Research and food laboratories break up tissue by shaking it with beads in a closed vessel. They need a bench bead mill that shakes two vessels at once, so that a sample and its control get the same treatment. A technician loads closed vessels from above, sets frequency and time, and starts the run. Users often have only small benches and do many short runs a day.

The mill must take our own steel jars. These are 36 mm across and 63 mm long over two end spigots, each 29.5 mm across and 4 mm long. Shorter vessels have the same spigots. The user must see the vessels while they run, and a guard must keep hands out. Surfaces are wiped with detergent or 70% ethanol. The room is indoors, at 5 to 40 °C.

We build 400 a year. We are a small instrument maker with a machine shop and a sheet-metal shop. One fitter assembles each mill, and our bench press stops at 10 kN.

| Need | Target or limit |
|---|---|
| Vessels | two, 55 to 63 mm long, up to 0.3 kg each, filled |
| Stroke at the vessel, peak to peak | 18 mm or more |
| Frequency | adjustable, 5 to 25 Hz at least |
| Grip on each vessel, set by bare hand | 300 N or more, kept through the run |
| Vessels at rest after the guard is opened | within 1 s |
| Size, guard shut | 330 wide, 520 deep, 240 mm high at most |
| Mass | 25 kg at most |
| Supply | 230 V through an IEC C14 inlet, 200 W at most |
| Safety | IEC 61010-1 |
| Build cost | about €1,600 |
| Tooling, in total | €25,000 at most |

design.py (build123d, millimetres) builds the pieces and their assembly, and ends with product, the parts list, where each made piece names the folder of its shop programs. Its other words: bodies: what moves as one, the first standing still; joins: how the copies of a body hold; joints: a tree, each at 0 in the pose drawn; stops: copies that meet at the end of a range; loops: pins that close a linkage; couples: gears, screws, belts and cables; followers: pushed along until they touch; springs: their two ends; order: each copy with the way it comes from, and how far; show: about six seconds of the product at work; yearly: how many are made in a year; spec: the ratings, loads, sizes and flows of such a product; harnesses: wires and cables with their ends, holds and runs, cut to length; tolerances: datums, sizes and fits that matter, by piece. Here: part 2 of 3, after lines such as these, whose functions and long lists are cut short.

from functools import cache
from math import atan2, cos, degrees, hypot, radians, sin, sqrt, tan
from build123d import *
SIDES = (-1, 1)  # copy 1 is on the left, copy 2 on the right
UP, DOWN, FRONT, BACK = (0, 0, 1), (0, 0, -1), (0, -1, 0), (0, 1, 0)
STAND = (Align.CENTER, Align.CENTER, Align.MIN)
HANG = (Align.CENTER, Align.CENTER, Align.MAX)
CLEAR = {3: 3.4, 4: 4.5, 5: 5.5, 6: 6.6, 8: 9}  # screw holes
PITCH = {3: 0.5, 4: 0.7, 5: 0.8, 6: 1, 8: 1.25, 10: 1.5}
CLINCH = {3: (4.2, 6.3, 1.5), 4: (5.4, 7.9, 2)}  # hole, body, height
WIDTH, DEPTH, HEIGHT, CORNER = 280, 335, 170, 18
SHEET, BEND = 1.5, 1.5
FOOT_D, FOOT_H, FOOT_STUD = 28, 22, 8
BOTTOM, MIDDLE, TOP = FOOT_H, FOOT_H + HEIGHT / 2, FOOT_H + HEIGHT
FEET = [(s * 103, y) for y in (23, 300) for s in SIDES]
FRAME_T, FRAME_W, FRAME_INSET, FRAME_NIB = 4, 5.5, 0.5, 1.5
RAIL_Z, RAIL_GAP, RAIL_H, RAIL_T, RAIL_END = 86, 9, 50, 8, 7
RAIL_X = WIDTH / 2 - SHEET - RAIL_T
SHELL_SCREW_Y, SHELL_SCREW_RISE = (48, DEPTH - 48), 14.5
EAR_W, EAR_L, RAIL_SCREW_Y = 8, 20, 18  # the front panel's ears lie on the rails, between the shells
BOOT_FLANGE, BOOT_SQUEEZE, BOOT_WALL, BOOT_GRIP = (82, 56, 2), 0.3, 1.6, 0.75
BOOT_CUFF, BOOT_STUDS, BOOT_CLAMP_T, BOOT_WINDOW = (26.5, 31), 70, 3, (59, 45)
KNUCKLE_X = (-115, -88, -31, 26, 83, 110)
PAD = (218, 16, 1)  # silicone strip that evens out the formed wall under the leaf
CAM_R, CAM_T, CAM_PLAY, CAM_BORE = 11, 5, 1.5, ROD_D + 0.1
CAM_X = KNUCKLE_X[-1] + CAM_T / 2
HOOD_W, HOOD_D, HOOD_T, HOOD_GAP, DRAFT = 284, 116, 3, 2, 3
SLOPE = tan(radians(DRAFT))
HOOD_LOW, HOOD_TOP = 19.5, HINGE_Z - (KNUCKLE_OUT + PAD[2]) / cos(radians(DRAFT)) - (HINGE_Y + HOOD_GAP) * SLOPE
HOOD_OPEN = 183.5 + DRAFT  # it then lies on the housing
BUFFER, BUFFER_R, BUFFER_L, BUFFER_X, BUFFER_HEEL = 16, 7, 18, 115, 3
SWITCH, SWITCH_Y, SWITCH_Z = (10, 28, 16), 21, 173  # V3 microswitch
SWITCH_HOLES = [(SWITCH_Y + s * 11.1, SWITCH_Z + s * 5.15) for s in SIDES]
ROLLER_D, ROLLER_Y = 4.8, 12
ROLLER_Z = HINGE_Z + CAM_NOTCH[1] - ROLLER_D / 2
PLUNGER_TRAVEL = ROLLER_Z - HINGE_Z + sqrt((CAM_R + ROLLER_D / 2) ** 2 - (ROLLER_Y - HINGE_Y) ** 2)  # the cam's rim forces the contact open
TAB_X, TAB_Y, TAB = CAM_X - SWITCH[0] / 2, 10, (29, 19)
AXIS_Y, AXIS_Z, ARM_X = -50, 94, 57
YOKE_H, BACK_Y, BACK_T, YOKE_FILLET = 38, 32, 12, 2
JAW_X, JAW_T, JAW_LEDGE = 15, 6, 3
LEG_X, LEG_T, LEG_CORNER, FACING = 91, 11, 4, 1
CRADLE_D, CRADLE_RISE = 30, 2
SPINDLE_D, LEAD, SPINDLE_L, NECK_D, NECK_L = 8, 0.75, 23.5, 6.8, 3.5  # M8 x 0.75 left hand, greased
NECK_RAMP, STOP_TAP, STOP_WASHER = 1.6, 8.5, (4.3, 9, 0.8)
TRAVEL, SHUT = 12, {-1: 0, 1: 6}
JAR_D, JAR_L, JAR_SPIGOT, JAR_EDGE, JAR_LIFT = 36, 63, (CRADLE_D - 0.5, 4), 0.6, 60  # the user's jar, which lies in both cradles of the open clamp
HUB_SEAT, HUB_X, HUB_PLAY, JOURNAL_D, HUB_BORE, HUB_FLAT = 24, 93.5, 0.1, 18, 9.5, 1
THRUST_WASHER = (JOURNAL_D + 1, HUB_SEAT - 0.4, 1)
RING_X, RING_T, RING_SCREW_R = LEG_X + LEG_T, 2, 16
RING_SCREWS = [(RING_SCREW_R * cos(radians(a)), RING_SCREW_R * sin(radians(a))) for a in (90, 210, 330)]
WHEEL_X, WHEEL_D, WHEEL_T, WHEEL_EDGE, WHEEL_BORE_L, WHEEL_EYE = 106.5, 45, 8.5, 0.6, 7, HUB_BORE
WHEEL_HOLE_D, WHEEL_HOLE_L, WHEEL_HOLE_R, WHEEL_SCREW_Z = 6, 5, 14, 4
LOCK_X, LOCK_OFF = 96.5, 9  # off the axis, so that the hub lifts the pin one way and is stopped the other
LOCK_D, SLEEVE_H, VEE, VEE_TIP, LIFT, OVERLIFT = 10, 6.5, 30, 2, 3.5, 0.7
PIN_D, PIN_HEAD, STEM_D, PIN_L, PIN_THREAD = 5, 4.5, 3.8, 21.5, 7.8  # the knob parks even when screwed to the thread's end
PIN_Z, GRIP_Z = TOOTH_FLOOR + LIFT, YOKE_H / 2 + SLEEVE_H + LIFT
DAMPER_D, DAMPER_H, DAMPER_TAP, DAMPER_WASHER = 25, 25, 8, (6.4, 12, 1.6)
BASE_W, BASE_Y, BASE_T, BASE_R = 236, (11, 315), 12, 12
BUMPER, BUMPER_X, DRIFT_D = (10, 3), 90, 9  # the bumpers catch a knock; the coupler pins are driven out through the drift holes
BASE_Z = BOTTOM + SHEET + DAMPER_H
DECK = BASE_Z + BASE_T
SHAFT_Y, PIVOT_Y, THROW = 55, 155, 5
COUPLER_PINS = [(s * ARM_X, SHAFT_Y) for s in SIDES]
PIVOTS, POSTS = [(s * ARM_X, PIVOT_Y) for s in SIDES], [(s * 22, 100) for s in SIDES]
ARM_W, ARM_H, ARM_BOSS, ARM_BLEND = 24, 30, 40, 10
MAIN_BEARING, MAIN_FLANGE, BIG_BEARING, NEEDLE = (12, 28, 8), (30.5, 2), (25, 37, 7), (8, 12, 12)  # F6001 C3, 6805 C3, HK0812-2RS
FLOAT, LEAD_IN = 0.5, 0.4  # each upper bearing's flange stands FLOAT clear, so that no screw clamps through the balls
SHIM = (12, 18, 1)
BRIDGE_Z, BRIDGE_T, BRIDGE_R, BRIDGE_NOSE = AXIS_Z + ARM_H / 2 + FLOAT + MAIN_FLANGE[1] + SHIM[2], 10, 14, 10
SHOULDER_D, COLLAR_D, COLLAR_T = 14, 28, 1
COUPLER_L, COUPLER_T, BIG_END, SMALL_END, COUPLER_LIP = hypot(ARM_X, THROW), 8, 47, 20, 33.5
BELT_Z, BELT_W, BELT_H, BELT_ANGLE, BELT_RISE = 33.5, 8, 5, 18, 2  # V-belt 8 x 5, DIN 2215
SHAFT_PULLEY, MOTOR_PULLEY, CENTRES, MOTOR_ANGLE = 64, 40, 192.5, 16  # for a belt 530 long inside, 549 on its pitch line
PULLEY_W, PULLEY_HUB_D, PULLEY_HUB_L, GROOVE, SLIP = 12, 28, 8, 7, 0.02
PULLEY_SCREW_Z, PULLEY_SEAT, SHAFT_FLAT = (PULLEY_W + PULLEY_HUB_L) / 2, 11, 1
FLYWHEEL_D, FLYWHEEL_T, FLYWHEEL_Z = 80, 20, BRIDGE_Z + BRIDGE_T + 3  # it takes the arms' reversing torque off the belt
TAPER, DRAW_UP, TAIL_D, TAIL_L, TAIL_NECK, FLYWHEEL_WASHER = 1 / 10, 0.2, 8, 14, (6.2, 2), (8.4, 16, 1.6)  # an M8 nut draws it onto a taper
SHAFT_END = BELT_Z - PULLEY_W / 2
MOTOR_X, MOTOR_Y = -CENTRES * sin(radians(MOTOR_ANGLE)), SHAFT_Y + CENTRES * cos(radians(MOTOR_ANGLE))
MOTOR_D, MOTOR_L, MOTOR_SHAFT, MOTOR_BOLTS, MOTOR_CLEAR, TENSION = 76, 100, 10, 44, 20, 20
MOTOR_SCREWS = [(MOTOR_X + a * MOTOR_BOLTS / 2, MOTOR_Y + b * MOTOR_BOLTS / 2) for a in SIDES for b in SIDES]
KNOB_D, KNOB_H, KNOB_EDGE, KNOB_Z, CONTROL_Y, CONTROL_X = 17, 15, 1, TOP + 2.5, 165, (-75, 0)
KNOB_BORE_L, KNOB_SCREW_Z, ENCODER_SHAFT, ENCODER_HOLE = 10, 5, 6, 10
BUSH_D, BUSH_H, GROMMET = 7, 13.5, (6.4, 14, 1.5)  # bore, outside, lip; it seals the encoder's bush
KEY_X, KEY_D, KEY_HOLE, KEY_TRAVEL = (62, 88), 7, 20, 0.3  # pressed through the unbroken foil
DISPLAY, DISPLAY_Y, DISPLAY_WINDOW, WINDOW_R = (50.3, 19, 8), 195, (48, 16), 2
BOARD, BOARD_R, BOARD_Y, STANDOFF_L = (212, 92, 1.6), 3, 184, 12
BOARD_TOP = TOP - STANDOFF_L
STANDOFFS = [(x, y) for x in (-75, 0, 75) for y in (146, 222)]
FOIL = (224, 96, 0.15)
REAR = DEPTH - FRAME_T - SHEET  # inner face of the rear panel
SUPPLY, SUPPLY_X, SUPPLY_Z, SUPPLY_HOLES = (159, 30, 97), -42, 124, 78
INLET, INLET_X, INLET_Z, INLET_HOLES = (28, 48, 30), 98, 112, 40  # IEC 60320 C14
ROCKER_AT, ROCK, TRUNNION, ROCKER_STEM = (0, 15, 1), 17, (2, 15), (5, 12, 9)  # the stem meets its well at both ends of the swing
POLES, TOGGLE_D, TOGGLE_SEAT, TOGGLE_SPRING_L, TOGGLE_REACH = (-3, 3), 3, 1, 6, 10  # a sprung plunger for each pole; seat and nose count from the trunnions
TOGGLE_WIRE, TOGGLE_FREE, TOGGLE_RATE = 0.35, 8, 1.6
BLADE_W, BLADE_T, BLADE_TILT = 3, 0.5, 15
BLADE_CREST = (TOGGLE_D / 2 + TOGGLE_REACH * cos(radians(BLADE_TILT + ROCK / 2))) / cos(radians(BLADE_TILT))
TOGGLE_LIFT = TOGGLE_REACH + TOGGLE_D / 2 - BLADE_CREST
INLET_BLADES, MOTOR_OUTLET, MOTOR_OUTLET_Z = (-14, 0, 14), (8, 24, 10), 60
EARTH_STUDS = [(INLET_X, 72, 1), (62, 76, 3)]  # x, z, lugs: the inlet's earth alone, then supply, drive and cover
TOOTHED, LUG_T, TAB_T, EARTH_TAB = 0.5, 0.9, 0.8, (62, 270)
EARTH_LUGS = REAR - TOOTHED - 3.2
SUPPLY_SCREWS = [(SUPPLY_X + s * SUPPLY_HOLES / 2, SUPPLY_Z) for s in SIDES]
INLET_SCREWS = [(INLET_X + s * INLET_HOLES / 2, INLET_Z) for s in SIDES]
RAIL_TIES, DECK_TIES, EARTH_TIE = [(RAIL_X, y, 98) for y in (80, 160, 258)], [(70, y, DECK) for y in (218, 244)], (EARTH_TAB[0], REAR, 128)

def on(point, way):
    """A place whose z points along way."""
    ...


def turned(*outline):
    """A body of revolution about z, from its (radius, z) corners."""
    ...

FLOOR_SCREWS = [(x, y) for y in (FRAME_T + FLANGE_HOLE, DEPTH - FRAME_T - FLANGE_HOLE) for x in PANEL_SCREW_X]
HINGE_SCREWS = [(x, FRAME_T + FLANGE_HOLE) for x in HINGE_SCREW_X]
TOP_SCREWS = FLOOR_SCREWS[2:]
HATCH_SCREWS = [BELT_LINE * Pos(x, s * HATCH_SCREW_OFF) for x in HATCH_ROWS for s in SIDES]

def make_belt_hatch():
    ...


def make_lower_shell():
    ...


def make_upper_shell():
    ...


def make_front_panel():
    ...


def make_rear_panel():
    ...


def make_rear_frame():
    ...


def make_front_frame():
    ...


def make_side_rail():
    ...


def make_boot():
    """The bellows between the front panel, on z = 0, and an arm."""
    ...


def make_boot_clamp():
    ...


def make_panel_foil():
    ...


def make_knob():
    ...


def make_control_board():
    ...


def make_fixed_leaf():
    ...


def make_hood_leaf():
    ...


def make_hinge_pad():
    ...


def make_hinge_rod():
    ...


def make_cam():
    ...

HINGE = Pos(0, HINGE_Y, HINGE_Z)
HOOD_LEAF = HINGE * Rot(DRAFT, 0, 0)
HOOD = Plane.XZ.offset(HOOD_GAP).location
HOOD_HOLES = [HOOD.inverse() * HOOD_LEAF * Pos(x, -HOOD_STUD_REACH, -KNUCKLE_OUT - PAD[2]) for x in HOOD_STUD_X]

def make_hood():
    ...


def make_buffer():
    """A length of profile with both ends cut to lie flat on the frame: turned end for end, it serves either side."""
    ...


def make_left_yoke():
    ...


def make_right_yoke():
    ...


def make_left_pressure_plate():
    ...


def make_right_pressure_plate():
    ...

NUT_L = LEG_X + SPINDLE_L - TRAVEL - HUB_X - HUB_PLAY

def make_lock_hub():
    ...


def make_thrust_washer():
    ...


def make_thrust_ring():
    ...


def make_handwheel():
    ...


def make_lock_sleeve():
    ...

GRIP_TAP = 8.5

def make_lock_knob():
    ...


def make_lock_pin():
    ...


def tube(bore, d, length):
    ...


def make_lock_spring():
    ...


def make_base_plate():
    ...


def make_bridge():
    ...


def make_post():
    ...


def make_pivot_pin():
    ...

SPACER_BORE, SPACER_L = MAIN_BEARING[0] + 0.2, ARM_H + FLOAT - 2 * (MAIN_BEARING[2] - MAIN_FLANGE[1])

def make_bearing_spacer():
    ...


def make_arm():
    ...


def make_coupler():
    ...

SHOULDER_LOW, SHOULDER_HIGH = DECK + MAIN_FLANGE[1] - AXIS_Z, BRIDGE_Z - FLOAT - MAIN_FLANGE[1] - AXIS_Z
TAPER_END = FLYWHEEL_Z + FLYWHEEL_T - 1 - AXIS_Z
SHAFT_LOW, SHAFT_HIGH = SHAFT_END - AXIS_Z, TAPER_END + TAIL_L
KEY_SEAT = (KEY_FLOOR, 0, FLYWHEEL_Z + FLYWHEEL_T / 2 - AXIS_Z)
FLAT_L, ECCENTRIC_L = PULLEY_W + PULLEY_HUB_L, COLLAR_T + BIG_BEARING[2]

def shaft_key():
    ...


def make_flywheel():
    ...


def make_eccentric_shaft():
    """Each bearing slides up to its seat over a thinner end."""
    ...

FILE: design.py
def vee(pitch_d, depth):
    """The belt's section, or its groove, as (radius, z)."""
    rim, narrow = pitch_d / 2 + BELT_RISE, BELT_W / 2 - depth * tan(radians(BELT_ANGLE))
    return [(rim, -BELT_W / 2), (rim - depth, -narrow), (rim - depth, narrow), (rim, BELT_W / 2)]


def pulley(pitch_d, bore):
    rim, half = pitch_d / 2 + BELT_RISE, PULLEY_W / 2
    with BuildPart() as part:
        add(turned((bore / 2, -half), (rim, -half), *vee(pitch_d, GROOVE), (rim, half), (PULLEY_HUB_D / 2, half), (PULLEY_HUB_D / 2, half + PULLEY_HUB_L), (bore / 2, half + PULLEY_HUB_L)))
        with Locations(on((0, 0, PULLEY_SCREW_Z), (1, 0, 0))):
            Cylinder(5 / 2, PULLEY_HUB_D, align=STAND, mode=Mode.SUBTRACT)
    return part.part


def make_shaft_pulley():
    return pulley(SHAFT_PULLEY, PULLEY_SEAT + SLIP)


def make_motor_pulley():
    return pulley(MOTOR_PULLEY, MOTOR_SHAFT + SLIP)


# ---------------------------------------------------------------- bought parts

@cache
def screw(kind, d, length):
    head, high, socket = {"cap": {6: (10, 6, 5), 5: (8.5, 5, 4), 3: (5.5, 3, 2.5)}, "button": {5: (9.5, 2.75, 3), 4: (7.6, 2.2, 2.5), 3: (5.7, 1.65, 2)}}[kind][d]
    with BuildPart() as part:
        Cylinder(head / 2, high, align=STAND)
        if kind == "button":
            fillet(part.edges().sort_by(Axis.Z)[-1], high - 0.3)
        Cylinder(d / 2, length, align=HANG)
        with BuildSketch(Plane.XY.offset(high)):
            RegularPolygon(socket / 2, 6, major_radius=False)
        extrude(amount=-0.6 * high, mode=Mode.SUBTRACT)
    return part.part


def yoke_screw():
    with BuildPart() as part:
        add(turned((0, 0), (8, 0), (8, -0.2), (4, -4.2), (4, -30), (0, -30)))
        with BuildSketch():
            RegularPolygon(5 / 2, 6, major_radius=False)
        extrude(amount=-3.5, mode=Mode.SUBTRACT)
    return part.part


def rod(d, length, align=STAND):
    with BuildPart() as part:
        Cylinder(d / 2, length, align=align)
    return part.part


@cache
def nut(d, nylon=False):
    flats, high = {3: 5.5, 4: 7, 8: 13}[d], d + 1 if nylon else 0.8 * d
    with BuildPart() as part:
        with BuildSketch():
            RegularPolygon(flats / 2, 6, major_radius=False)
            Circle(d / 2, mode=Mode.SUBTRACT)
        extrude(amount=high)
    return part.part


def clinch_nut(d):
    hole, body, high = CLINCH[d]
    return turned((d / 2, -0.9), (hole / 2, -0.9), (hole / 2, 0), (body / 2, 0), (body / 2, high), (d / 2, high))


def balls(r, width):
    """The row of balls, where it reaches into the inner ring's raceway."""
    return [(r, width / 2 - 1), (r - 0.8, width / 2), (r, width / 2 + 1)]


def inner_ring(bore, d, width):
    r = (bore + 0.32 * (d - bore)) / 2
    return turned((bore / 2, 0), (r, 0), *balls(r, width), (r, width), (bore / 2, width))


def outer_ring(bore, d, width, flange=None):
    """With its balls and its shields, which lie 0.3 below its faces; a flange starts at z = 0."""
    inside, lip = (bore + 0.32 * (d - bore)) / 2 + 0.05, (d - 0.32 * (d - bore)) / 2
    rim = [(flange[0] / 2, 0), (flange[0] / 2, flange[1]), (d / 2, flange[1])] if flange else [(d / 2, 0)]
    return turned((inside, 0.3), (lip, 0.3), (lip, 0), *rim, (d / 2, width), (lip, width), (lip, width - 0.3), (inside, width - 0.3), *balls(inside, width)[::-1])


def foot():
    with BuildPart() as part:
        Cylinder(FOOT_D / 2, FOOT_H, align=STAND)
        fillet(part.edges().sort_by(Axis.Z)[0], 2)
        Cylinder(6 / 2, FOOT_H + FOOT_STUD, align=STAND)
    return part.part


def damper():
    return turned((0, DAMPER_TAP), (3, DAMPER_TAP), (3, 0), (DAMPER_D / 2, 0), (DAMPER_D / 2, DAMPER_H), (3, DAMPER_H), (3, DAMPER_H - DAMPER_TAP), (0, DAMPER_H - DAMPER_TAP))


def motor():
    with BuildPart() as part:
        Cylinder(MOTOR_D / 2, MOTOR_L, align=STAND)
        chamfer(part.edges().sort_by(Axis.Z)[-1], 3)
        Cylinder(MOTOR_SHAFT / 2 + 0.05, 30, align=STAND, mode=Mode.SUBTRACT)
        with GridLocations(MOTOR_BOLTS, MOTOR_BOLTS, 2, 2):
            Cylinder(5 / 2, 10, align=STAND, mode=Mode.SUBTRACT)
        with Locations((MOTOR_D / 2, 0, MOTOR_OUTLET_Z)):
            Box(*MOTOR_OUTLET)
    return part.part


def motor_shaft():
    with BuildPart() as part:
        Cylinder(MOTOR_SHAFT / 2, DECK + 30 - SHAFT_END, align=STAND)
        with Locations((MOTOR_SHAFT / 2 - SHAFT_FLAT, 0)):
            Box(MOTOR_SHAFT, MOTOR_SHAFT, FLAT_L, align=(Align.MIN, Align.CENTER, Align.MIN), mode=Mode.SUBTRACT)
    return part.part


def belt():
    """From the shaft's pulley at the origin to the motor's along +x."""
    big, small = SHAFT_PULLEY / 2, MOTOR_PULLEY / 2
    c = (big - small) / CENTRES
    s = (1 - c * c) ** 0.5
    with BuildPart() as part:
        with BuildLine() as path:
            ThreePointArc((big * c, big * s), (-big, 0), (big * c, -big * s))
            Line((big * c, -big * s), (CENTRES + small * c, -small * s))
            ThreePointArc((CENTRES + small * c, -small * s), (CENTRES + small, 0), (CENTRES + small * c, small * s))
            Line((CENTRES + small * c, small * s), (big * c, big * s))
        with BuildSketch(Plane.XZ.rotated((0, 0, degrees(atan2(s, c))))):
            Polygon(*vee(SHAFT_PULLEY, BELT_H), align=None)
        sweep(path=path.wire())
    return part.part


def encoder():
    with BuildPart() as part:
        Box(12, 12, 6.5, align=STAND)
        Cylinder(BUSH_D / 2, BUSH_H, align=STAND)
        with Locations((0, 0, 2)):
            Cylinder(ENCODER_SHAFT / 2 + 0.02, BUSH_H, align=STAND, mode=Mode.SUBTRACT)
    return part.part


def encoder_shaft():
    with BuildPart() as part:
        Cylinder((ENCODER_SHAFT - 0.05) / 2, 20.5, align=STAND)
        with Locations((0, 1.5, 12)):
            Box(ENCODER_SHAFT, ENCODER_SHAFT, 10, align=(Align.CENTER, Align.MIN, Align.MIN), mode=Mode.SUBTRACT)
    return part.part


def key_switch():
    with BuildPart() as part:
        Box(12, 12, 4, align=STAND)
        with Locations((0, 0, 1)):
            Cylinder(4.1 / 2, 3, align=STAND, mode=Mode.SUBTRACT)
    return part.part


def key_cap():
    return turned((0, 1 + KEY_TRAVEL), (2, 1 + KEY_TRAVEL), (2, 6), (KEY_D / 2, 6), (KEY_D / 2, STANDOFF_L - 0.5), (KEY_D / 2 - 0.5, STANDOFF_L), (0, STANDOFF_L))


def grommet():
    bore, d, lip = GROMMET
    groove = SHEET + FOIL[2]
    return turned((bore / 2, -lip), (d / 2, -lip), (d / 2, 0), (ENCODER_HOLE / 2, 0), (ENCODER_HOLE / 2, groove), (d / 2, groove), (d / 2, groove + lip), (bore / 2, groove + lip))


def hood_switch():
    with BuildPart() as part:
        Box(*SWITCH)
        with Locations([on((0, y - SWITCH_Y, z - SWITCH_Z), (1, 0, 0)) for y, z in SWITCH_HOLES]):
            Hole(3.1 / 2)
        with Locations((0, ROLLER_Y - SWITCH_Y, SWITCH[2] / 2)):
            Box(4.1, 3.1, 7, align=HANG, mode=Mode.SUBTRACT)
    return part.part


def switch_plunger():
    with BuildPart() as part:
        Cylinder(ROLLER_D / 2, CAM_T, rotation=(0, 90, 0))
        Box(4, 3, 10, align=HANG)
    return part.part


def power_supply():
    with BuildPart() as part:
        Box(*SUPPLY, align=(Align.CENTER, Align.MAX, Align.CENTER))
        with Locations([on((s * SUPPLY_HOLES / 2, 0, 0), FRONT) for s in SIDES]):
            Cylinder(3 / 2, 4, align=STAND, mode=Mode.SUBTRACT)
    return part.part


STEM = Rot(0, ROCK / 2, 0)  # switched off
TOGGLES = [STEM * Pos(0, y, TOGGLE_SEAT - TOGGLE_SPRING_L) for y in POLES]
WELL = ROCKER_STEM[0] * cos(radians(ROCK / 2)) + 2 * ROCKER_STEM[2] * sin(radians(ROCK / 2))
BLADE_FALL = WELL / 2 * tan(radians(BLADE_TILT))


def inlet():
    """Fused C14 inlet with its switch, wired inside; the flange lies on z = 0 and the body below."""
    with BuildPart() as part:
        with BuildSketch():
            RectangleRounded(INLET_HOLES + 8, INLET[1] + 6, 3)
            with GridLocations(INLET_HOLES, 0, 2, 1):
                Circle(CLEAR[3] / 2, mode=Mode.SUBTRACT)
        extrude(amount=3)
        with BuildSketch():
            RectangleRounded(*INLET[:2], 1)
        extrude(amount=-INLET[2])
        with Locations((0, -13, 3)):
            Box(24.5, 16.5, 17, align=HANG, mode=Mode.SUBTRACT)
        with Locations((-7, -15, -14), (7, -15, -14), (0, -11, -14)):
            Box(2, 4, 13, align=STAND)
        with Locations((0, 1, 3)):
            Box(24, 7, 1, align=HANG, mode=Mode.SUBTRACT)  # fuse drawer
        with Locations((*ROCKER_AT[:2], 3)):
            Box(19, ROCKER_STEM[1] + 0.2, 8, align=HANG, mode=Mode.SUBTRACT)
        with Locations(ROCKER_AT):
            Box(WELL, ROCKER_STEM[1] + 0.2, BLADE_CREST + BLADE_FALL + BLADE_T, align=HANG, mode=Mode.SUBTRACT)
            Cylinder((TRUNNION[0] + 0.05) / 2, TRUNNION[1] + 0.2, rotation=(90, 0, 0), mode=Mode.SUBTRACT)
        with Locations([(0, y, -INLET[2]) for y in INLET_BLADES]):
            Box(6.3, 0.8, 2, align=HANG)
    return part.part


def rocker():
    with BuildPart() as part:
        with BuildSketch(Plane.XZ):
            Polygon((-8, -1), (0, -5), (8, -1), (8, 3), (0, 3), (-8, 5.5), align=None)
        extrude(amount=ROCKER_STEM[1] / 2, both=True)
        Cylinder(TRUNNION[0] / 2, TRUNNION[1], rotation=(90, 0, 0))
        with Locations(STEM):
            Box(*ROCKER_STEM, align=HANG)
            with Locations([(0, y, TOGGLE_SEAT) for y in POLES]):
                Cylinder((TOGGLE_D + 0.1) / 2, TOGGLE_SEAT + ROCKER_STEM[2], align=HANG, mode=Mode.SUBTRACT)
    return part.part


def rocker_plunger():
    with BuildPart() as part:
        Cylinder(TOGGLE_D / 2, TOGGLE_REACH + TOGGLE_SEAT - TOGGLE_SPRING_L, align=HANG)
        with Locations(part.faces().sort_by(Axis.Z)[0].center()):
            Sphere(TOGGLE_D / 2)
    return part.part


def rocker_spring():
    return tube(TOGGLE_D - 2 * TOGGLE_WIRE, TOGGLE_D, TOGGLE_SPRING_L)  # a coil, drawn as the room that it takes


def contact_blade():
    roof = [(-WELL / 2, -BLADE_FALL), (0, 0), (WELL / 2, -BLADE_FALL)]  # a see-saw that tips as the plunger crosses it, drawn as the roof of its two positions
    with BuildPart() as part:
        with BuildSketch(Plane.XZ):
            Polygon(*[(x, z - BLADE_T) for x, z in roof], *roof[::-1], align=None)
        extrude(amount=BLADE_W / 2, both=True)
    return part.part


def jar():
    with BuildPart() as part:  # drawn shut, as one with its screw top
        Cylinder(JAR_SPIGOT[0] / 2, JAR_L)
        Cylinder(JAR_D / 2, JAR_L - 2 * JAR_SPIGOT[1])
        chamfer([f.outer_wire().edge() for f in part.faces().filter_by(Plane.XY)], JAR_EDGE)
    return part.part


def earth_tab():
    with BuildPart() as part:
        with BuildSketch():
            Circle(8 / 2)
            Rectangle(6.3, 7, align=(Align.CENTER, Align.MIN))
            Circle(4.3 / 2, mode=Mode.SUBTRACT)
        extrude(amount=TAB_T)
        with Locations((0, 7)):
            Box(6.3, TAB_T, 4, align=(Align.CENTER, Align.MAX, Align.MIN))  # of each blade only the root is drawn, the rest is inside its plug
    return part.part


def tie_mount():
    with BuildPart() as part:
        Box(19, 19, 1.5, align=STAND)
        Box(8, 8, 4.5, align=STAND)
        with Locations((0, 0, 1.5)):
            Box(4, 8, 1.6, align=STAND, mode=Mode.SUBTRACT)
    return part.part


# ---------------------------------------------------------------- places

def clamp(side, x=0, y=0, z=0):
    """A point of the right clamp, or its twin half a turn round on the left."""
    return Pos(0, AXIS_Y, AXIS_Z) * Rot(0, 0, 90 - 90 * side) * Pos(x, y, z)


def outward(side, x):
    return clamp(side, x) * Plane.YZ.location


def wheel(side, x):
    return outward(side, x) * Rot(0, 0, 90 - 90 * side)


def lock(side, z):
    return clamp(side, LOCK_X, -LOCK_OFF, z)


def coupler(side):
    return Pos(0, SHAFT_Y + side * THROW, AXIS_Z + side * COLLAR_T) * Rot(0, 0, degrees(atan2(-side * THROW, side * ARM_X))) * Rot(90 + 90 * side, 0, 0)


def spot(place):
    return [round(v, 3) for v in place.position]


MAIN_BEARINGS = [on((0, SHAFT_Y, DECK + MAIN_FLANGE[1]), DOWN), on((0, SHAFT_Y, AXIS_Z + SHOULDER_HIGH), UP),
                 *[on((x, y, AXIS_Z + s * (ARM_H / 2 + MAIN_FLANGE[1]) + FLOAT * (s > 0)), (0, 0, -s)) for x, y in PIVOTS for s in SIDES]]
BIG_BEARINGS = [coupler(s) * Pos(0, 0, -BIG_BEARING[2]) for s in SIDES]
INLET_PLACE = Plane((INLET_X, REAR + SHEET, INLET_Z), x_dir=(-1, 0, 0), z_dir=BACK).location
ROCKER_PLACE = INLET_PLACE * Pos(ROCKER_AT)
JAR_PLACE = outward(-1, JAW_X + JAW_T + JAR_L / 2) * Pos(0, (JAR_SPIGOT[0] - CRADLE_D) / 2)
EARTH_TABS = [Pos(*EARTH_TAB, DECK), Pos(*EARTH_TAB, TOP - SHEET) * Rot(0, 180, 0)]  # on the drive and on the cover
STOP_X = {s: LEG_X + SPINDLE_L - SHUT[s] for s in SIDES}
PULLEYS = [(0, SHAFT_Y, PULLEY_SEAT), (MOTOR_X, MOTOR_Y, MOTOR_SHAFT)]
BOOTS = [Plane((s * ARM_X, FRAME_T + SHEET, AXIS_Z), x_dir=(1, 0, 0), z_dir=BACK).location for s in SIDES]
BOOT_SCREWS = [place * Pos(s * BOOT_STUDS / 2, 0) for place in BOOTS for s in SIDES]
BOOT_SEAT = BOOT_FLANGE[2] - BOOT_SQUEEZE


def buffer_place(side):
    """Along the trough's shoulder, with its rear end on the frame."""
    along = Vector(side * SLOPE, 1, -SLOPE).normalized()
    rim = Vector(side * BUFFER_X, -HOOD_GAP, HOOD_LOW + HOOD_T)
    return Plane(rim + along * (HOOD_GAP / along.Y - BUFFER_L / 2), x_dir=(side, -SLOPE, 0), z_dir=(0, SLOPE, 1)).location


if __name__ == "__main__":
    rail, buffer, knob, arm, link = make_side_rail(), make_buffer(), make_knob(), make_arm(), make_coupler()
    post, pivot, hub, ring, handwheel = make_post(), make_pivot_pin(), make_lock_hub(), make_thrust_ring(), make_handwheel()
    sleeve, lock_pin, lock_knob, spring = make_lock_sleeve(), make_lock_pin(), make_lock_knob(), make_lock_spring()
    boot, boot_clamp, toothed = make_boot(), make_boot_clamp(), tube(4.3, 8, TOOTHED)
    assembly = Compound(children=[
        Pos(0, 0, BOTTOM) * make_lower_shell(),  # Lower shell-1
        Pos(0, 0, TOP) * make_upper_shell(),  # Upper shell-1
        Pos(0, FRAME_T, 0) * make_front_panel(),  # Front panel-1
        Pos(0, DEPTH - FRAME_T, 0) * make_rear_panel(),  # Rear panel-1
        Pos(0, FRAME_T, MIDDLE) * Plane.XZ.location * make_front_frame(),  # Front frame-1
        Pos(0, DEPTH, MIDDLE) * Plane.XZ.location * make_rear_frame(),  # Rear frame-1
        *[Plane((s * RAIL_X, DEPTH / 2, RAIL_Z), x_dir=BACK, z_dir=(s, 0, 0)).location * rail for s in SIDES],  # Side rail
        *[on((s * WIDTH / 2, y, RAIL_Z + k * SHELL_SCREW_RISE), (s, 0, 0)) * screw("button", 5, 10) for k in SIDES for s in SIDES for y in SHELL_SCREW_Y],  # Shell screw
        *[on((x, y, BOTTOM - TOOTHED), DOWN) * screw("button", 4, 8) for x, y in FLOOR_SCREWS],  # Panel screw
        *[Pos(x, y, TOP) * screw("button", 4, 8) for x, y in TOP_SCREWS],  # Panel screw
        *[Pos(x, y, TOP + SHEET) * screw("button", 4, 8) for x, y in HINGE_SCREWS],  # Panel screw
        *[on((s * WIDTH / 2, RAIL_SCREW_Y, RAIL_Z), (s, 0, 0)) * screw("button", 4, 8) for s in SIDES],  # Rail screw
        *[Pos(x, y, BOTTOM + 2 * SHEET) * clinch_nut(4) for x, y in FLOOR_SCREWS],  # Panel nut
        *[on((x, y, TOP - 2 * SHEET), DOWN) * clinch_nut(4) for x, y in TOP_SCREWS + HINGE_SCREWS],  # Panel nut
        Pos(0, 0, BOTTOM - SHEET) * make_belt_hatch(),  # Belt hatch-1
        *[place * on((0, 0, BOTTOM - SHEET), DOWN) * screw("button", 4, 6) for place in HATCH_SCREWS],  # Hatch screw
        *[place * Pos(0, 0, BOTTOM + SHEET) * clinch_nut(4) for place in HATCH_SCREWS],  # Hatch nut
        *[place * boot for place in BOOTS],  # Boot
        *[place * Pos(0, 0, BOOT_SEAT) * boot_clamp for place in BOOTS],  # Boot clamp
        *[place * Pos(0, 0, -SHEET) * rod(3, 12) for place in BOOT_SCREWS],  # Boot stud
        *[place * Pos(0, 0, BOOT_SEAT + BOOT_CLAMP_T) * nut(3, True) for place in BOOT_SCREWS],  # Boot nut
        *[Pos(x, y, 0) * foot() for x, y in FEET],  # Foot
        HINGE * make_fixed_leaf(),  # Fixed leaf-1
        HOOD_LEAF * make_hood_leaf(),  # Hood leaf-1
        HINGE * Plane.YZ.offset(KNUCKLE_X[0]).location * make_hinge_rod(),  # Hinge rod-1
        HINGE * Plane.YZ.offset(KNUCKLE_X[-1]).location * make_cam(),  # Cam-1
        HOOD * HOOD_HOLES[1] * make_hinge_pad(),  # Hinge pad-1
        HOOD * make_hood(),  # Hood-1
        *[HOOD * hole * on((0, 0, PAD[2] + SHEET), DOWN) * rod(3, 12) for hole in HOOD_HOLES],  # Hood stud
        *[HOOD * hole * on((0, 0, -HOOD_T), DOWN) * tube(3.2, 7, 0.5) for hole in HOOD_HOLES],  # Hood washer
        *[HOOD * hole * on((0, 0, -HOOD_T - 0.5), DOWN) * nut(3, True) for hole in HOOD_HOLES],  # Hood nut
        *[buffer_place(s) * buffer for s in SIDES],  # Buffer
        Pos(CAM_X, SWITCH_Y, SWITCH_Z) * hood_switch(),  # Hood switch-1
        Pos(CAM_X, ROLLER_Y, ROLLER_Z) * switch_plunger(),  # Switch plunger-1
        *[on((TAB_X + SWITCH[0], y, z), (1, 0, 0)) * screw("button", 3, 16) for y, z in SWITCH_HOLES],  # Switch screw
        *[on((TAB_X - SHEET, y, z), (-1, 0, 0)) * nut(3, True) for y, z in SWITCH_HOLES],  # Switch nut
        Pos(0, AXIS_Y, AXIS_Z) * make_left_yoke(),  # Left yoke-1
        Pos(0, AXIS_Y, AXIS_Z) * make_right_yoke(),  # Right yoke-1
        Pos(SHUT[-1] - LEG_X, AXIS_Y, AXIS_Z) * make_left_pressure_plate(),  # Left pressure plate-1
        Pos(LEG_X - SHUT[1], AXIS_Y, AXIS_Z) * make_right_pressure_plate(),  # Right pressure plate-1

        *[on((s * ARM_X, AXIS_Y + BACK_Y, AXIS_Z), FRONT) * yoke_screw() for s in SIDES],  # Yoke screw
        *[wheel(s, HUB_X + HUB_PLAY) * hub for s in SIDES],  # Lock hub
        *[outward(s, RING_X - THRUST_WASHER[2]) * make_thrust_washer() for s in SIDES],  # Thrust washer
        *[outward(s, RING_X) * ring for s in SIDES],  # Thrust ring
        *[outward(s, RING_X + RING_T) * Pos(y, z) * screw("button", 3, 8) for s in SIDES for y, z in RING_SCREWS],  # Ring screw
        *[outward(s, STOP_X[s]) * tube(*STOP_WASHER) for s in SIDES],  # Stop washer
        *[outward(s, STOP_X[s] + STOP_WASHER[2]) * screw("button", 4, 8) for s in SIDES],  # Stop screw
        *[wheel(s, WHEEL_X) * handwheel for s in SIDES],  # Handwheel
        *[wheel(s, WHEEL_X + WHEEL_SCREW_Z) * on((JOURNAL_D / 2 - HUB_FLAT + 12, 0, 0), (1, 0, 0)) * rod(4, 12, HANG) for s in SIDES],  # Wheel set screw
        *[lock(s, YOKE_H / 2) * sleeve for s in SIDES],  # Lock sleeve
        *[lock(s, PIN_Z) * lock_pin for s in SIDES],  # Lock pin
        *[lock(s, PIN_Z + PIN_HEAD) * spring for s in SIDES],  # Lock spring
        *[lock(s, GRIP_Z) * lock_knob for s in SIDES],  # Lock knob
        JAR_PLACE * jar(),  # Jar-1
        *[Pos(x, y, BOTTOM + SHEET) * damper() for x, y in FEET],  # Damper
        Pos(0, 0, DECK) * make_base_plate(),  # Base plate-1
        *[on((s * BUMPER_X, BASE_Y[0], BASE_Z + BASE_T / 2), BACK) * rod(*BUMPER, HANG) for s in SIDES],  # Bumper
        Pos(0, 0, BRIDGE_Z) * Rot(0, 180, 0) * make_bridge(),  # Bridge-1
        *[Pos(x, y, DECK) * post for x, y in POSTS],  # Post
        *[Pos(x, y, DECK) * pivot for x, y in PIVOTS],  # Pivot pin
        *[Pos(x, y, BRIDGE_Z - SHIM[2]) * tube(*SHIM) for x, y in PIVOTS],  # Shim
        *[Pos(x, y, AXIS_Z + (FLOAT - SPACER_L) / 2) * make_bearing_spacer() for x, y in PIVOTS],  # Bearing spacer
        *[on((x, y, BASE_Z), DOWN) * screw("cap", 6, 20) for x, y in POSTS + PIVOTS],  # Drive screw
        *[Pos(x, y, BRIDGE_Z + BRIDGE_T) * screw("cap", 6, 20) for x, y in POSTS + PIVOTS],  # Drive screw
        *[Pos(x, y, DECK + DAMPER_WASHER[2]) * screw("cap", 6, 20) for x, y in FEET],  # Drive screw
        *[Pos(x, y, DECK) * tube(*DAMPER_WASHER) for x, y in FEET],  # Damper washer
        *[Pos(s * ARM_X, PIVOT_Y, AXIS_Z) * Rot(0, 90 - 90 * s, 0) * arm for s in SIDES],  # Arm
        *[coupler(s) * link for s in SIDES],  # Coupler
        *[coupler(s) * Pos(COUPLER_L, 0, -(COUPLER_T + NEEDLE[2]) / 2) * tube(NEEDLE[0] + 0.02, *NEEDLE[1:]) for s in SIDES],  # Needle bearing
        *[Pos(x, y, AXIS_Z - ARM_H / 2) * rod(NEEDLE[0], ARM_H) for x, y in COUPLER_PINS],  # Coupler pin
        Pos(0, SHAFT_Y, AXIS_Z) * make_eccentric_shaft(),  # Eccentric shaft-1
        Pos(0, SHAFT_Y, AXIS_Z) * Pos(KEY_SEAT) * shaft_key(),  # Flywheel key-1
        Pos(0, SHAFT_Y, FLYWHEEL_Z) * make_flywheel(),  # Flywheel-1
        Pos(0, SHAFT_Y, FLYWHEEL_Z + FLYWHEEL_T) * tube(*FLYWHEEL_WASHER),  # Flywheel washer-1
        Pos(0, SHAFT_Y, FLYWHEEL_Z + FLYWHEEL_T + FLYWHEEL_WASHER[2]) * nut(TAIL_D, True),  # Flywheel nut-1
        *[place * inner_ring(*MAIN_BEARING) for place in MAIN_BEARINGS],  # Main bearing inner ring
        *[place * outer_ring(*MAIN_BEARING, MAIN_FLANGE) for place in MAIN_BEARINGS],  # Main bearing outer ring
        *[place * inner_ring(*BIG_BEARING) for place in BIG_BEARINGS],  # Eccentric bearing inner ring
        *[place * outer_ring(*BIG_BEARING) for place in BIG_BEARINGS],  # Eccentric bearing outer ring
        Pos(MOTOR_X, MOTOR_Y, DECK) * motor(),  # Motor-1
        Pos(MOTOR_X, MOTOR_Y, SHAFT_END) * motor_shaft(),  # Motor shaft-1
        *[on((x, y, BASE_Z), DOWN) * tube(5.3, 10, 1) for x, y in MOTOR_SCREWS],  # Motor washer
        *[on((x, y, BASE_Z - 1), DOWN) * screw("cap", 5, 20) for x, y in MOTOR_SCREWS],  # Motor screw
        Pos(0, SHAFT_Y, BELT_Z) * make_shaft_pulley(),  # Shaft pulley-1
        Pos(MOTOR_X, MOTOR_Y, BELT_Z) * make_motor_pulley(),  # Motor pulley-1
        *[on((x + d / 2 - SHAFT_FLAT + 8, y, BELT_Z + PULLEY_SCREW_Z), (1, 0, 0)) * rod(5, 8, HANG) for x, y, d in PULLEYS],  # Pulley set screw
        Pos(0, SHAFT_Y, BELT_Z) * Rot(0, 0, 90 + MOTOR_ANGLE) * belt(),  # Belt-1
        Pos(0, BOARD_Y, BOARD_TOP - BOARD[2]) * make_control_board(),  # Control board-1
        *[on((x, y, TOP), DOWN) * tube(3, CLINCH[3][0], STANDOFF_L) for x, y in STANDOFFS],  # Standoff
        *[on((x, y, BOARD_TOP - BOARD[2]), DOWN) * screw("button", 3, 8) for x, y in STANDOFFS],  # Board screw
        *[Pos(x, DISPLAY_Y, BOARD_TOP) * Box(*DISPLAY, align=STAND) for x in CONTROL_X],  # Display
        *[Pos(x, CONTROL_Y, BOARD_TOP) * encoder() for x in CONTROL_X],  # Encoder
        *[Pos(x, CONTROL_Y, BOARD_TOP + 2) * encoder_shaft() for x in CONTROL_X],  # Encoder shaft
        *[Pos(x, CONTROL_Y, TOP - SHEET) * grommet() for x in CONTROL_X],  # Grommet
        *[Pos(x, CONTROL_Y, KNOB_Z) * knob for x in CONTROL_X],  # Knob
        *[on((x, CONTROL_Y + 1.5 + 6, KNOB_Z + KNOB_SCREW_Z), BACK) * rod(3, 6, HANG) for x in CONTROL_X],  # Knob set screw
        *[Pos(x, CONTROL_Y, BOARD_TOP) * key_switch() for x in KEY_X],  # Key switch
        *[Pos(x, CONTROL_Y, BOARD_TOP) * key_cap() for x in KEY_X],  # Key cap
        Pos(0, 0, TOP) * make_panel_foil(),  # Panel foil-1
        Pos(SUPPLY_X, REAR, SUPPLY_Z) * power_supply(),  # Power supply-1
        *[on((x, REAR + SHEET, z), BACK) * tube(3.2, 6, 0.4) for x, z in SUPPLY_SCREWS],  # Supply washer
        *[on((x, REAR + SHEET + 0.4, z), BACK) * screw("button", 3, 5) for x, z in SUPPLY_SCREWS],  # Supply screw
        INLET_PLACE * inlet(),  # Mains inlet-1
        ROCKER_PLACE * rocker(),  # Rocker-1
        *[ROCKER_PLACE * place * rocker_spring() for place in TOGGLES],  # Rocker spring
        *[ROCKER_PLACE * place * rocker_plunger() for place in TOGGLES],  # Rocker plunger
        *[ROCKER_PLACE * Pos(0, y, -BLADE_CREST) * contact_blade() for y in POLES],  # Contact blade
        *[on((x, REAR + SHEET + 3, z), BACK) * screw("button", 3, 10) for x, z in INLET_SCREWS],  # Inlet screw
        *[on((x, REAR, z), FRONT) * nut(3, True) for x, z in INLET_SCREWS],  # Inlet nut
        *[on((x, REAR + SHEET, z), FRONT) * rod(4, 16) for x, z, _ in EARTH_STUDS],  # Earth stud
        *[on((x, REAR, z), FRONT) * toothed for x, z, _ in EARTH_STUDS],  # Earth washer
        *[place * toothed for place in EARTH_TABS],  # Earth washer
        *[on((x, y, BOTTOM), DOWN) * toothed for x, y in FLOOR_SCREWS],  # Earth washer
        *[on((x, REAR - TOOTHED, z), FRONT) * nut(4) for x, z, _ in EARTH_STUDS],  # Earth nut
        *[on((x, EARTH_LUGS - lugs * LUG_T, z), FRONT) * nut(4, True) for x, z, lugs in EARTH_STUDS],  # Earth lock nut
        *[place * Pos(0, 0, TOOTHED) * earth_tab() for place in EARTH_TABS],  # Earth tab
        EARTH_TABS[0] * Pos(0, 0, TOOTHED + TAB_T) * screw("button", 4, 8),  # Earth screw-1
        EARTH_TABS[1] * Pos(0, 0, -SHEET) * rod(4, 10),  # Cover stud-1
        EARTH_TABS[1] * Pos(0, 0, TOOTHED + TAB_T) * nut(4, True),  # Earth lock nut-3
        *[Plane(at, x_dir=BACK, z_dir=(-1, 0, 0)).location * tie_mount() for at in RAIL_TIES],  # Tie mount
        *[Pos(at) * tie_mount() for at in DECK_TIES],  # Tie mount
        Plane(EARTH_TIE, x_dir=(1, 0, 0), z_dir=FRONT).location * tie_mount(),  # Tie mount-6
    ])


# ---------------------------------------------------------------- product

def n(name, *numbers):
    return [f"{name}-{k}" for k in numbers]


def upto(name, count):
    return n(name, *range(1, count + 1))


def made(name, material, finish):
    return {name: {"folder": name.lower().replace(" ", "_"), "material": material, "finish": finish}}


def thread(male, d, start, end, pitch=None):
    return {"male": male, "d": d, "pitch": pitch or PITCH[d], "from": list(start), "to": list(end)}


def put(copies, way=None, travel=40, **more):
    return {"put": copies if isinstance(copies, list) else [copies], **({"from": list(way), "travel": travel} if way else {}), **more}


def group(name, *steps):
    return {"group": name, "steps": list(steps)}


def bearing(kind, k):
    return [f"{kind} bearing inner ring-{k}", f"{kind} bearing outer ring-{k}"]


WHITE, BLUE, STEEL = "#eeeeea paint", "#14288c paint", "stainless steel"
NAME = {1: "left", 2: "right"}
TWINS = [(k, s, NAME[k], f"{NAME[k].title()} yoke-1", f"{NAME[k].title()} pressure plate-1") for k, s in zip(NAME, SIDES)]
MOTOR = {"bought": "DC motor 24 V 100 W 3000 rpm, with Hall tacho and leads", "material": "steel"}
F6001 = {"bought": "flanged ball bearing F6001-2Z C3 12x28x8", "material": "steel", "finish": "steel"}
B6805 = {"bought": "ball bearing 6805-2Z C3 25x37x7", "material": "steel", "finish": "steel"}
ENCODER = {"bought": "rotary encoder EC11, 24 detents, with shaft seal", "finish": "steel", "grams": 3}
KEY = {"bought": "tactile switch 12x12x12, 2.5 N", "finish": "dark grey plastic", "grams": 1}
MICROSWITCH = {"bought": "microswitch V3 5 A 250 V with roller, positive opening (IEC 60947-5-1 K), changeover, IP67 with leads", "finish": "black plastic"}
MAINS = {"bought": f"mains inlet IEC C14 250 V with filter, two fuses T2A and two-pole rocker switch, 5 N (its springs: free length {TOGGLE_FREE}, {TOGGLE_RATE} N/mm)", "finish": "black plastic"}

pieces = {
    **made("Lower shell", "steel DC01", WHITE), **made("Upper shell", "steel DC01", WHITE),
    **made("Front panel", "steel DC01", BLUE), **made("Rear panel", "steel DC01", BLUE),
    **made("Front frame", "ABS", "#eeeeea plastic"), **made("Rear frame", "ABS", "#eeeeea plastic"),
    **made("Side rail", "aluminium 6063-T6", BLUE), **made("Panel foil", "PET", "clear"),
    **made("Belt hatch", "galvanised steel DX51D", "zinc steel"), **made("Boot", "rubber CR", "black rubber"), **made("Boot clamp", "mild steel S235", "zinc steel"),
    **made("Fixed leaf", "steel DC01", BLUE), **made("Hood leaf", "steel DC01", BLUE), **made("Cam", "mild steel S235", BLUE),
    **made("Hinge rod", "stainless steel 304", STEEL), **made("Hinge pad", "silicone", "clear"),
    **made("Hood", "PC", "clear"), **made("Buffer", "rubber EPDM", "black rubber"),
    **made("Left yoke", "stainless steel 17-4PH", STEEL), **made("Right yoke", "stainless steel 17-4PH", STEEL),
    **made("Left pressure plate", "stainless steel 17-4PH", STEEL), **made("Right pressure plate", "stainless steel 17-4PH", STEEL),
    **made("Lock hub", "stainless steel 420", "blackened steel"), **made("Thrust ring", "stainless spring steel 301", STEEL),
    **made("Thrust washer", "acetal (POM)", "black plastic"),
    **made("Handwheel", "stainless steel 303", STEEL), **made("Lock sleeve", "stainless steel 303", STEEL),
    **made("Lock knob", "stainless steel 303", STEEL), **made("Lock pin", "stainless steel 420", "blackened steel"),
    **made("Lock spring", "stainless steel 304", STEEL),
    **made("Base plate", "mild steel S235", "zinc steel"), **made("Bridge", "aluminium 6061-T6", "aluminium"),
    **made("Post", "aluminium 6061-T6", "aluminium"), **made("Pivot pin", "alloy steel 42CrMo4", "blackened steel"),
    **made("Bearing spacer", "stainless steel 303", STEEL),
    **made("Arm", "aluminium 7075-T6", "aluminium"), **made("Coupler", "structural steel S355", "blackened steel"),
    **made("Eccentric shaft", "alloy steel 42CrMo4", "steel"), **made("Flywheel", "mild steel S235", "zinc steel"),
    **made("Shaft pulley", "aluminium 6061-T6", "aluminium"), **made("Motor pulley", "aluminium 6061-T6", "aluminium"),
    **made("Knob", "aluminium 6061-T6", "aluminium"), **made("Control board", "FR4", "green"),
    **{name: {"bought": size, "finish": "zinc steel"} for name, size in {
        "Shell screw": "ISO7380 M5x10", "Panel screw": "ISO7380 M4x8", "Panel nut": "CLINCH M4", "Hood stud": "STUD M3x12", "Hood washer": "ISO7089 M3",
        "Hood nut": "ISO10511 M3", "Switch screw": "ISO7380 M3x16", "Switch nut": "ISO10511 M3", "Ring screw": "ISO7380 M3x8", "Stop screw": "ISO7380 M4x8",
        "Wheel set screw": "ISO4026 M4x12", "Drive screw": "ISO4762 M6x20", "Motor washer": "ISO7089 M5", "Motor screw": "ISO4762 M5x20",
        "Pulley set screw": "ISO4026 M5x8", "Standoff": "STANDOFF M3x12", "Board screw": "ISO7380 M3x8", "Knob set screw": "ISO4026 M3x6",
        "Supply screw": "ISO7380 M3x5", "Inlet screw": "ISO7380 M3x10", "Inlet nut": "ISO10511 M3", "Earth stud": "STUD M4x16", "Earth nut": "ISO4032 M4", "Earth lock nut": "ISO10511 M4",
        "Cover stud": "STUD M4x10", "Earth screw": "ISO7380 M4x8", "Stop washer": "ISO7089 M4", "Damper washer": "ISO7089 M6", "Flywheel nut": "ISO7040 M8",
        "Flywheel washer": "ISO7089 M8", "Rail screw": "ISO7380 M4x8", "Hatch screw": "ISO7380 M4x6", "Hatch nut": "CLINCH M4", "Boot stud": "STUD M3x12", "Boot nut": "ISO10511 M3"}.items()},
    "Eccentric bearing inner ring": B6805, "Eccentric bearing outer ring": B6805,
    "Main bearing inner ring": F6001, "Main bearing outer ring": F6001,
    "Needle bearing": {"bought": "needle roller bearing HK0812-2RS, sealed and greased", "material": "steel", "finish": "steel"},
    "Coupler pin": {"bought": "hardened and ground dowel pin 8 h6 x 30", "material": "steel", "finish": "steel"},
    "Shim": {"bought": "shim ring DIN 988 12x18x1", "material": "steel", "finish": "steel"},
    "Earth washer": {"bought": "toothed lock washer DIN 6797 A M4", "material": "steel", "finish": "zinc steel"},
    "Supply washer": {"bought": "toothed lock washer DIN 6797 A M3", "material": "steel", "finish": "zinc steel"},
    "Earth tab": {"bought": "angled blade tab 6.3x0.8 for M4", "material": "brass", "finish": "brass"},
    "Flywheel key": {"bought": "parallel key DIN 6885 A 3x3x12", "material": "steel", "finish": "steel"},
    "Bumper": {"bought": "FOOT 10x3", "finish": "black rubber"},
    "Grommet": {"bought": "rubber grommet 6.4 for a hole of 10, EPDM", "material": "rubber EPDM", "finish": "black rubber"},
    "Yoke screw": {"bought": "countersunk socket screw DIN 7991 M8x30 10.9", "material": "steel", "finish": "zinc steel", "threads": [thread(True, 8, (0, 0, -4.5), (0, 0, -30))]},
    "Foot": {"bought": "rubber foot 28x22 with steel plate and stud M6x8", "material": "rubber", "finish": "black rubber", "threads": [thread(True, 6, (0, 0, FOOT_H), (0, 0, FOOT_H + FOOT_STUD))]},
    "Damper": {"bought": "rubber mount 25x25, high-damping butyl 50 Shore A, M6 inside, 8 deep, at both ends", "material": "rubber", "finish": "black rubber",
               "threads": [thread(False, 6, (0, 0, 0), (0, 0, DAMPER_TAP)), thread(False, 6, (0, 0, DAMPER_H), (0, 0, DAMPER_H - DAMPER_TAP))]},
    "Belt": {"bought": "V-belt 8x530 DIN 2215", "material": "rubber", "finish": "black rubber"},
    "Motor": {**MOTOR, "finish": "black paint", "grams": 1900,
              "threads": [thread(False, 5, (x - MOTOR_X, y - MOTOR_Y, 0), (x - MOTOR_X, y - MOTOR_Y, 10)) for x, y in MOTOR_SCREWS]},
    "Motor shaft": {**MOTOR, "finish": "steel"},
    "Power supply": {"bought": "enclosed power supply 230 V to 24 V 150 W, with terminal cover", "material": "aluminium", "finish": "aluminium", "grams": 480,
                     "threads": [thread(False, 3, (x - SUPPLY_X, 0, 0), (x - SUPPLY_X, -4, 0)) for x, _ in SUPPLY_SCREWS]},
    "Mains inlet": {**MAINS, "grams": 70}, "Rocker": {**MAINS, "grams": 2},
    "Rocker plunger": {**MAINS, "material": "PA6", "grams": 0.05}, "Contact blade": {**MAINS, "material": "brass", "finish": "brass", "grams": 0.1},
    "Rocker spring": {**MAINS, "material": "spring steel", "finish": "steel", "grams": 0.05},
    "Jar": {"bought": "grinding jar 25 ml with screw top, filled", "prop": True, "material": "stainless steel 420", "finish": STEEL, "grams": 300},
    "Hood switch": {**MICROSWITCH, "grams": 6}, "Switch plunger": {**MICROSWITCH, "grams": 0.2},
    "Encoder": ENCODER, "Encoder shaft": ENCODER, "Key switch": KEY, "Key cap": KEY,
    "Display": {"bought": "LED display CC56-12GWA, 4 digits, 5 V 0.2 W", "finish": "dark grey plastic", "grams": 8},
    "Tie mount": {"bought": "self-adhesive cable tie mount 19x19", "material": "ABS", "finish": "white plastic"},
}
for k, s, _, _, plate in TWINS:  # both spindles and their hubs are left-handed, which only the couples say
    pieces[plate[:-2]]["threads"] = [thread(True, SPINDLE_D, (s * NECK_L, 0, 0), (s * SPINDLE_L, 0, 0), LEAD)]
pieces["Lock hub"]["threads"] = [thread(False, SPINDLE_D, (0, 0, 0), (0, 0, NUT_L), LEAD)]
pieces["Eccentric shaft"]["threads"] = [thread(True, TAIL_D, (0, 0, TAPER_END + TAIL_NECK[1]), (0, 0, SHAFT_HIGH))]
pieces["Lock pin"]["threads"] = [thread(True, 3, (0, 0, PIN_L - PIN_THREAD), (0, 0, PIN_L))]
pieces["Lock knob"]["threads"] = [thread(False, 3, (0, 0, -LIFT), (0, 0, GRIP_TAP - LIFT))]

bodies = {
    "frame": [],
    "rotor": ["Motor shaft-1", "Motor pulley-1", "Pulley set screw-2"],
    "shaft": ["Eccentric shaft-1", "Shaft pulley-1", "Pulley set screw-1", *n("Main bearing inner ring", 1, 2), *upto("Eccentric bearing inner ring", 2),
              "Flywheel key-1", "Flywheel-1", "Flywheel washer-1", "Flywheel nut-1"],
    "hood": ["Hood-1", "Hood leaf-1", "Hinge pad-1", "Cam-1", "Hinge rod-1", *upto("Hood stud", 3), *upto("Hood washer", 3), *upto("Hood nut", 3), *upto("Buffer", 2)],
    "plunger": ["Switch plunger-1"], "rocker": ["Rocker-1", *upto("Rocker spring", 2)], "jar": ["Jar-1"],
}
joins = [
    ["Front frame-1", "Front panel-1", "glue"], ["Rear frame-1", "Rear panel-1", "glue"], ["Panel foil-1", "Upper shell-1", "glue"],
    ["Cam-1", "Hood leaf-1", "weld"], ["Hinge rod-1", "Cam-1", "glue"],  # retaining compound
    # Press on a stud, panel nut or standoff is self-clinching
    *[[c, "Rear panel-1", "press"] for c in upto("Earth stud", 2)], ["Cover stud-1", "Upper shell-1", "press"],
    ["Main bearing outer ring-1", "Base plate-1", "press"], ["Flywheel-1", "Eccentric shaft-1", "press"],  # the flywheel is drawn up its taper
    *[[c, "Eccentric shaft-1", "press"] for c in n("Main bearing inner ring", 1, 2) + upto("Eccentric bearing inner ring", 2)],
    *[[c, "Front panel-1", "press"] for c in n("Panel nut", 1, 2, 7, 8, 9)], *[[c, "Rear panel-1", "press"] for c in n("Panel nut", 3, 4, 5, 6)],
    *[[c, "Lower shell-1", "press"] for c in upto("Hatch nut", 4)], *[[c, "Front panel-1", "press"] for c in upto("Boot stud", 4)],
    *[[c, "Hood leaf-1", "press"] for c in upto("Hood stud", 3)], *[[c, "Upper shell-1", "press"] for c in upto("Standoff", 6)],
    *[[c, "Hood-1", "glue"] for c in upto("Buffer", 2)], *[[c, "Side rail-2", "glue"] for c in upto("Tie mount", 3)], ["Tie mount-6", "Rear panel-1", "glue"],
    *[[c, "Base plate-1", "glue"] for c in upto("Bumper", 2) + n("Tie mount", 4, 5)],
    *[[c, "Control board-1", "solder"] for c in upto("Display", 2) + upto("Encoder", 2) + upto("Key switch", 2)],
    # Glue on a thread, here and in the clamps, is medium threadlocker, which a key undoes
    *[[f"Foot-{k}", f"Damper-{k}", "glue"] for k in range(1, 5)], ["Pulley set screw-1", "Shaft pulley-1", "glue"], ["Pulley set screw-2", "Motor pulley-1", "glue"],
    *[[c, "Motor-1", "glue"] for c in upto("Motor screw", 4)],
    *[[c, seat, "glue"] for c, seat in zip(upto("Drive screw", 12), 2 * (upto("Post", 2) + upto("Pivot pin", 2)) + upto("Damper", 4))],
]
joints = [
    {"name": "motor", "type": "hinge", "on": "frame", "moves": "rotor", "at": [MOTOR_X, MOTOR_Y, DECK], "axis": UP},
    {"name": "shaft", "type": "hinge", "on": "frame", "moves": "shaft", "at": [0, SHAFT_Y, AXIS_Z], "axis": UP},
    {"name": "hood", "type": "hinge", "on": "frame", "moves": "hood", "at": spot(HINGE), "axis": [-1, 0, 0], "range": [0, HOOD_OPEN], "holds_by": "hand"},
    {"name": "hood switch", "type": "slide", "on": "frame", "moves": "plunger", "at": [CAM_X, ROLLER_Y, ROLLER_Z], "axis": DOWN, "range": [0, PLUNGER_TRAVEL]},
    {"name": "mains", "type": "hinge", "on": "frame", "moves": "rocker", "at": spot(ROCKER_PLACE), "axis": DOWN, "range": [0, ROCK], "holds_by": ["Rocker plunger-1", "Contact blade-1"]},
]
stops = [{"joint": "hood", "at": 0, "between": ["Buffer-1", "Front frame-1"]}, {"joint": "hood", "at": HOOD_OPEN, "between": ["Hood-1", "Upper shell-1"]},
         *[{"joint": "mains", "at": end, "between": ["Rocker-1", "Mains inlet-1"]} for end in (0, ROCK)]]
couples = [{"follows": "shaft", "drive": "motor", "between": ["Shaft pulley-1", "Motor pulley-1"], "belt": "Belt-1"}]
followers = [{"joint": "hood switch", "between": ["Switch plunger-1", "Cam-1"], "toward": -1}]
loops, springs, clamp_steps, coupler_steps, arm_steps = [], [], [], [], []

for k, dial, key in ((1, "frequency", "start"), (2, "time", "stop")):
    bodies |= {f"{dial} knob": [f"Knob-{k}", f"Encoder shaft-{k}", f"Knob set screw-{k}"], f"{key} key": [f"Key cap-{k}"]}
    joints += [
        {"name": dial, "type": "hinge", "on": "frame", "moves": f"{dial} knob", "at": [CONTROL_X[k - 1], CONTROL_Y, TOP], "axis": DOWN, "holds_by": [f"Encoder shaft-{k}", f"Encoder-{k}"]},
        {"name": key, "type": "slide", "on": "frame", "moves": f"{key} key", "at": [KEY_X[k - 1], CONTROL_Y, TOP], "axis": DOWN, "range": [0, KEY_TRAVEL]}]

for k, place in enumerate(TOGGLES, 1):
    toggle, seat = f"toggle {k}", place * Pos(0, 0, TOGGLE_SPRING_L)
    bodies[toggle] = [f"Rocker plunger-{k}"]
    joints.append({"name": toggle, "type": "slide", "on": "rocker", "moves": toggle, "at": spot(ROCKER_PLACE * place), "axis": list(Plane(ROCKER_PLACE * place).z_dir), "range": [0, TOGGLE_LIFT]})
    springs.append({"copy": f"Rocker spring-{k}", "from": ["rocker", spot(ROCKER_PLACE * seat)], "to": [toggle, spot(ROCKER_PLACE * place)]})
    followers.append({"joint": toggle, "between": [f"Rocker plunger-{k}", f"Contact blade-{k}"], "toward": -1})
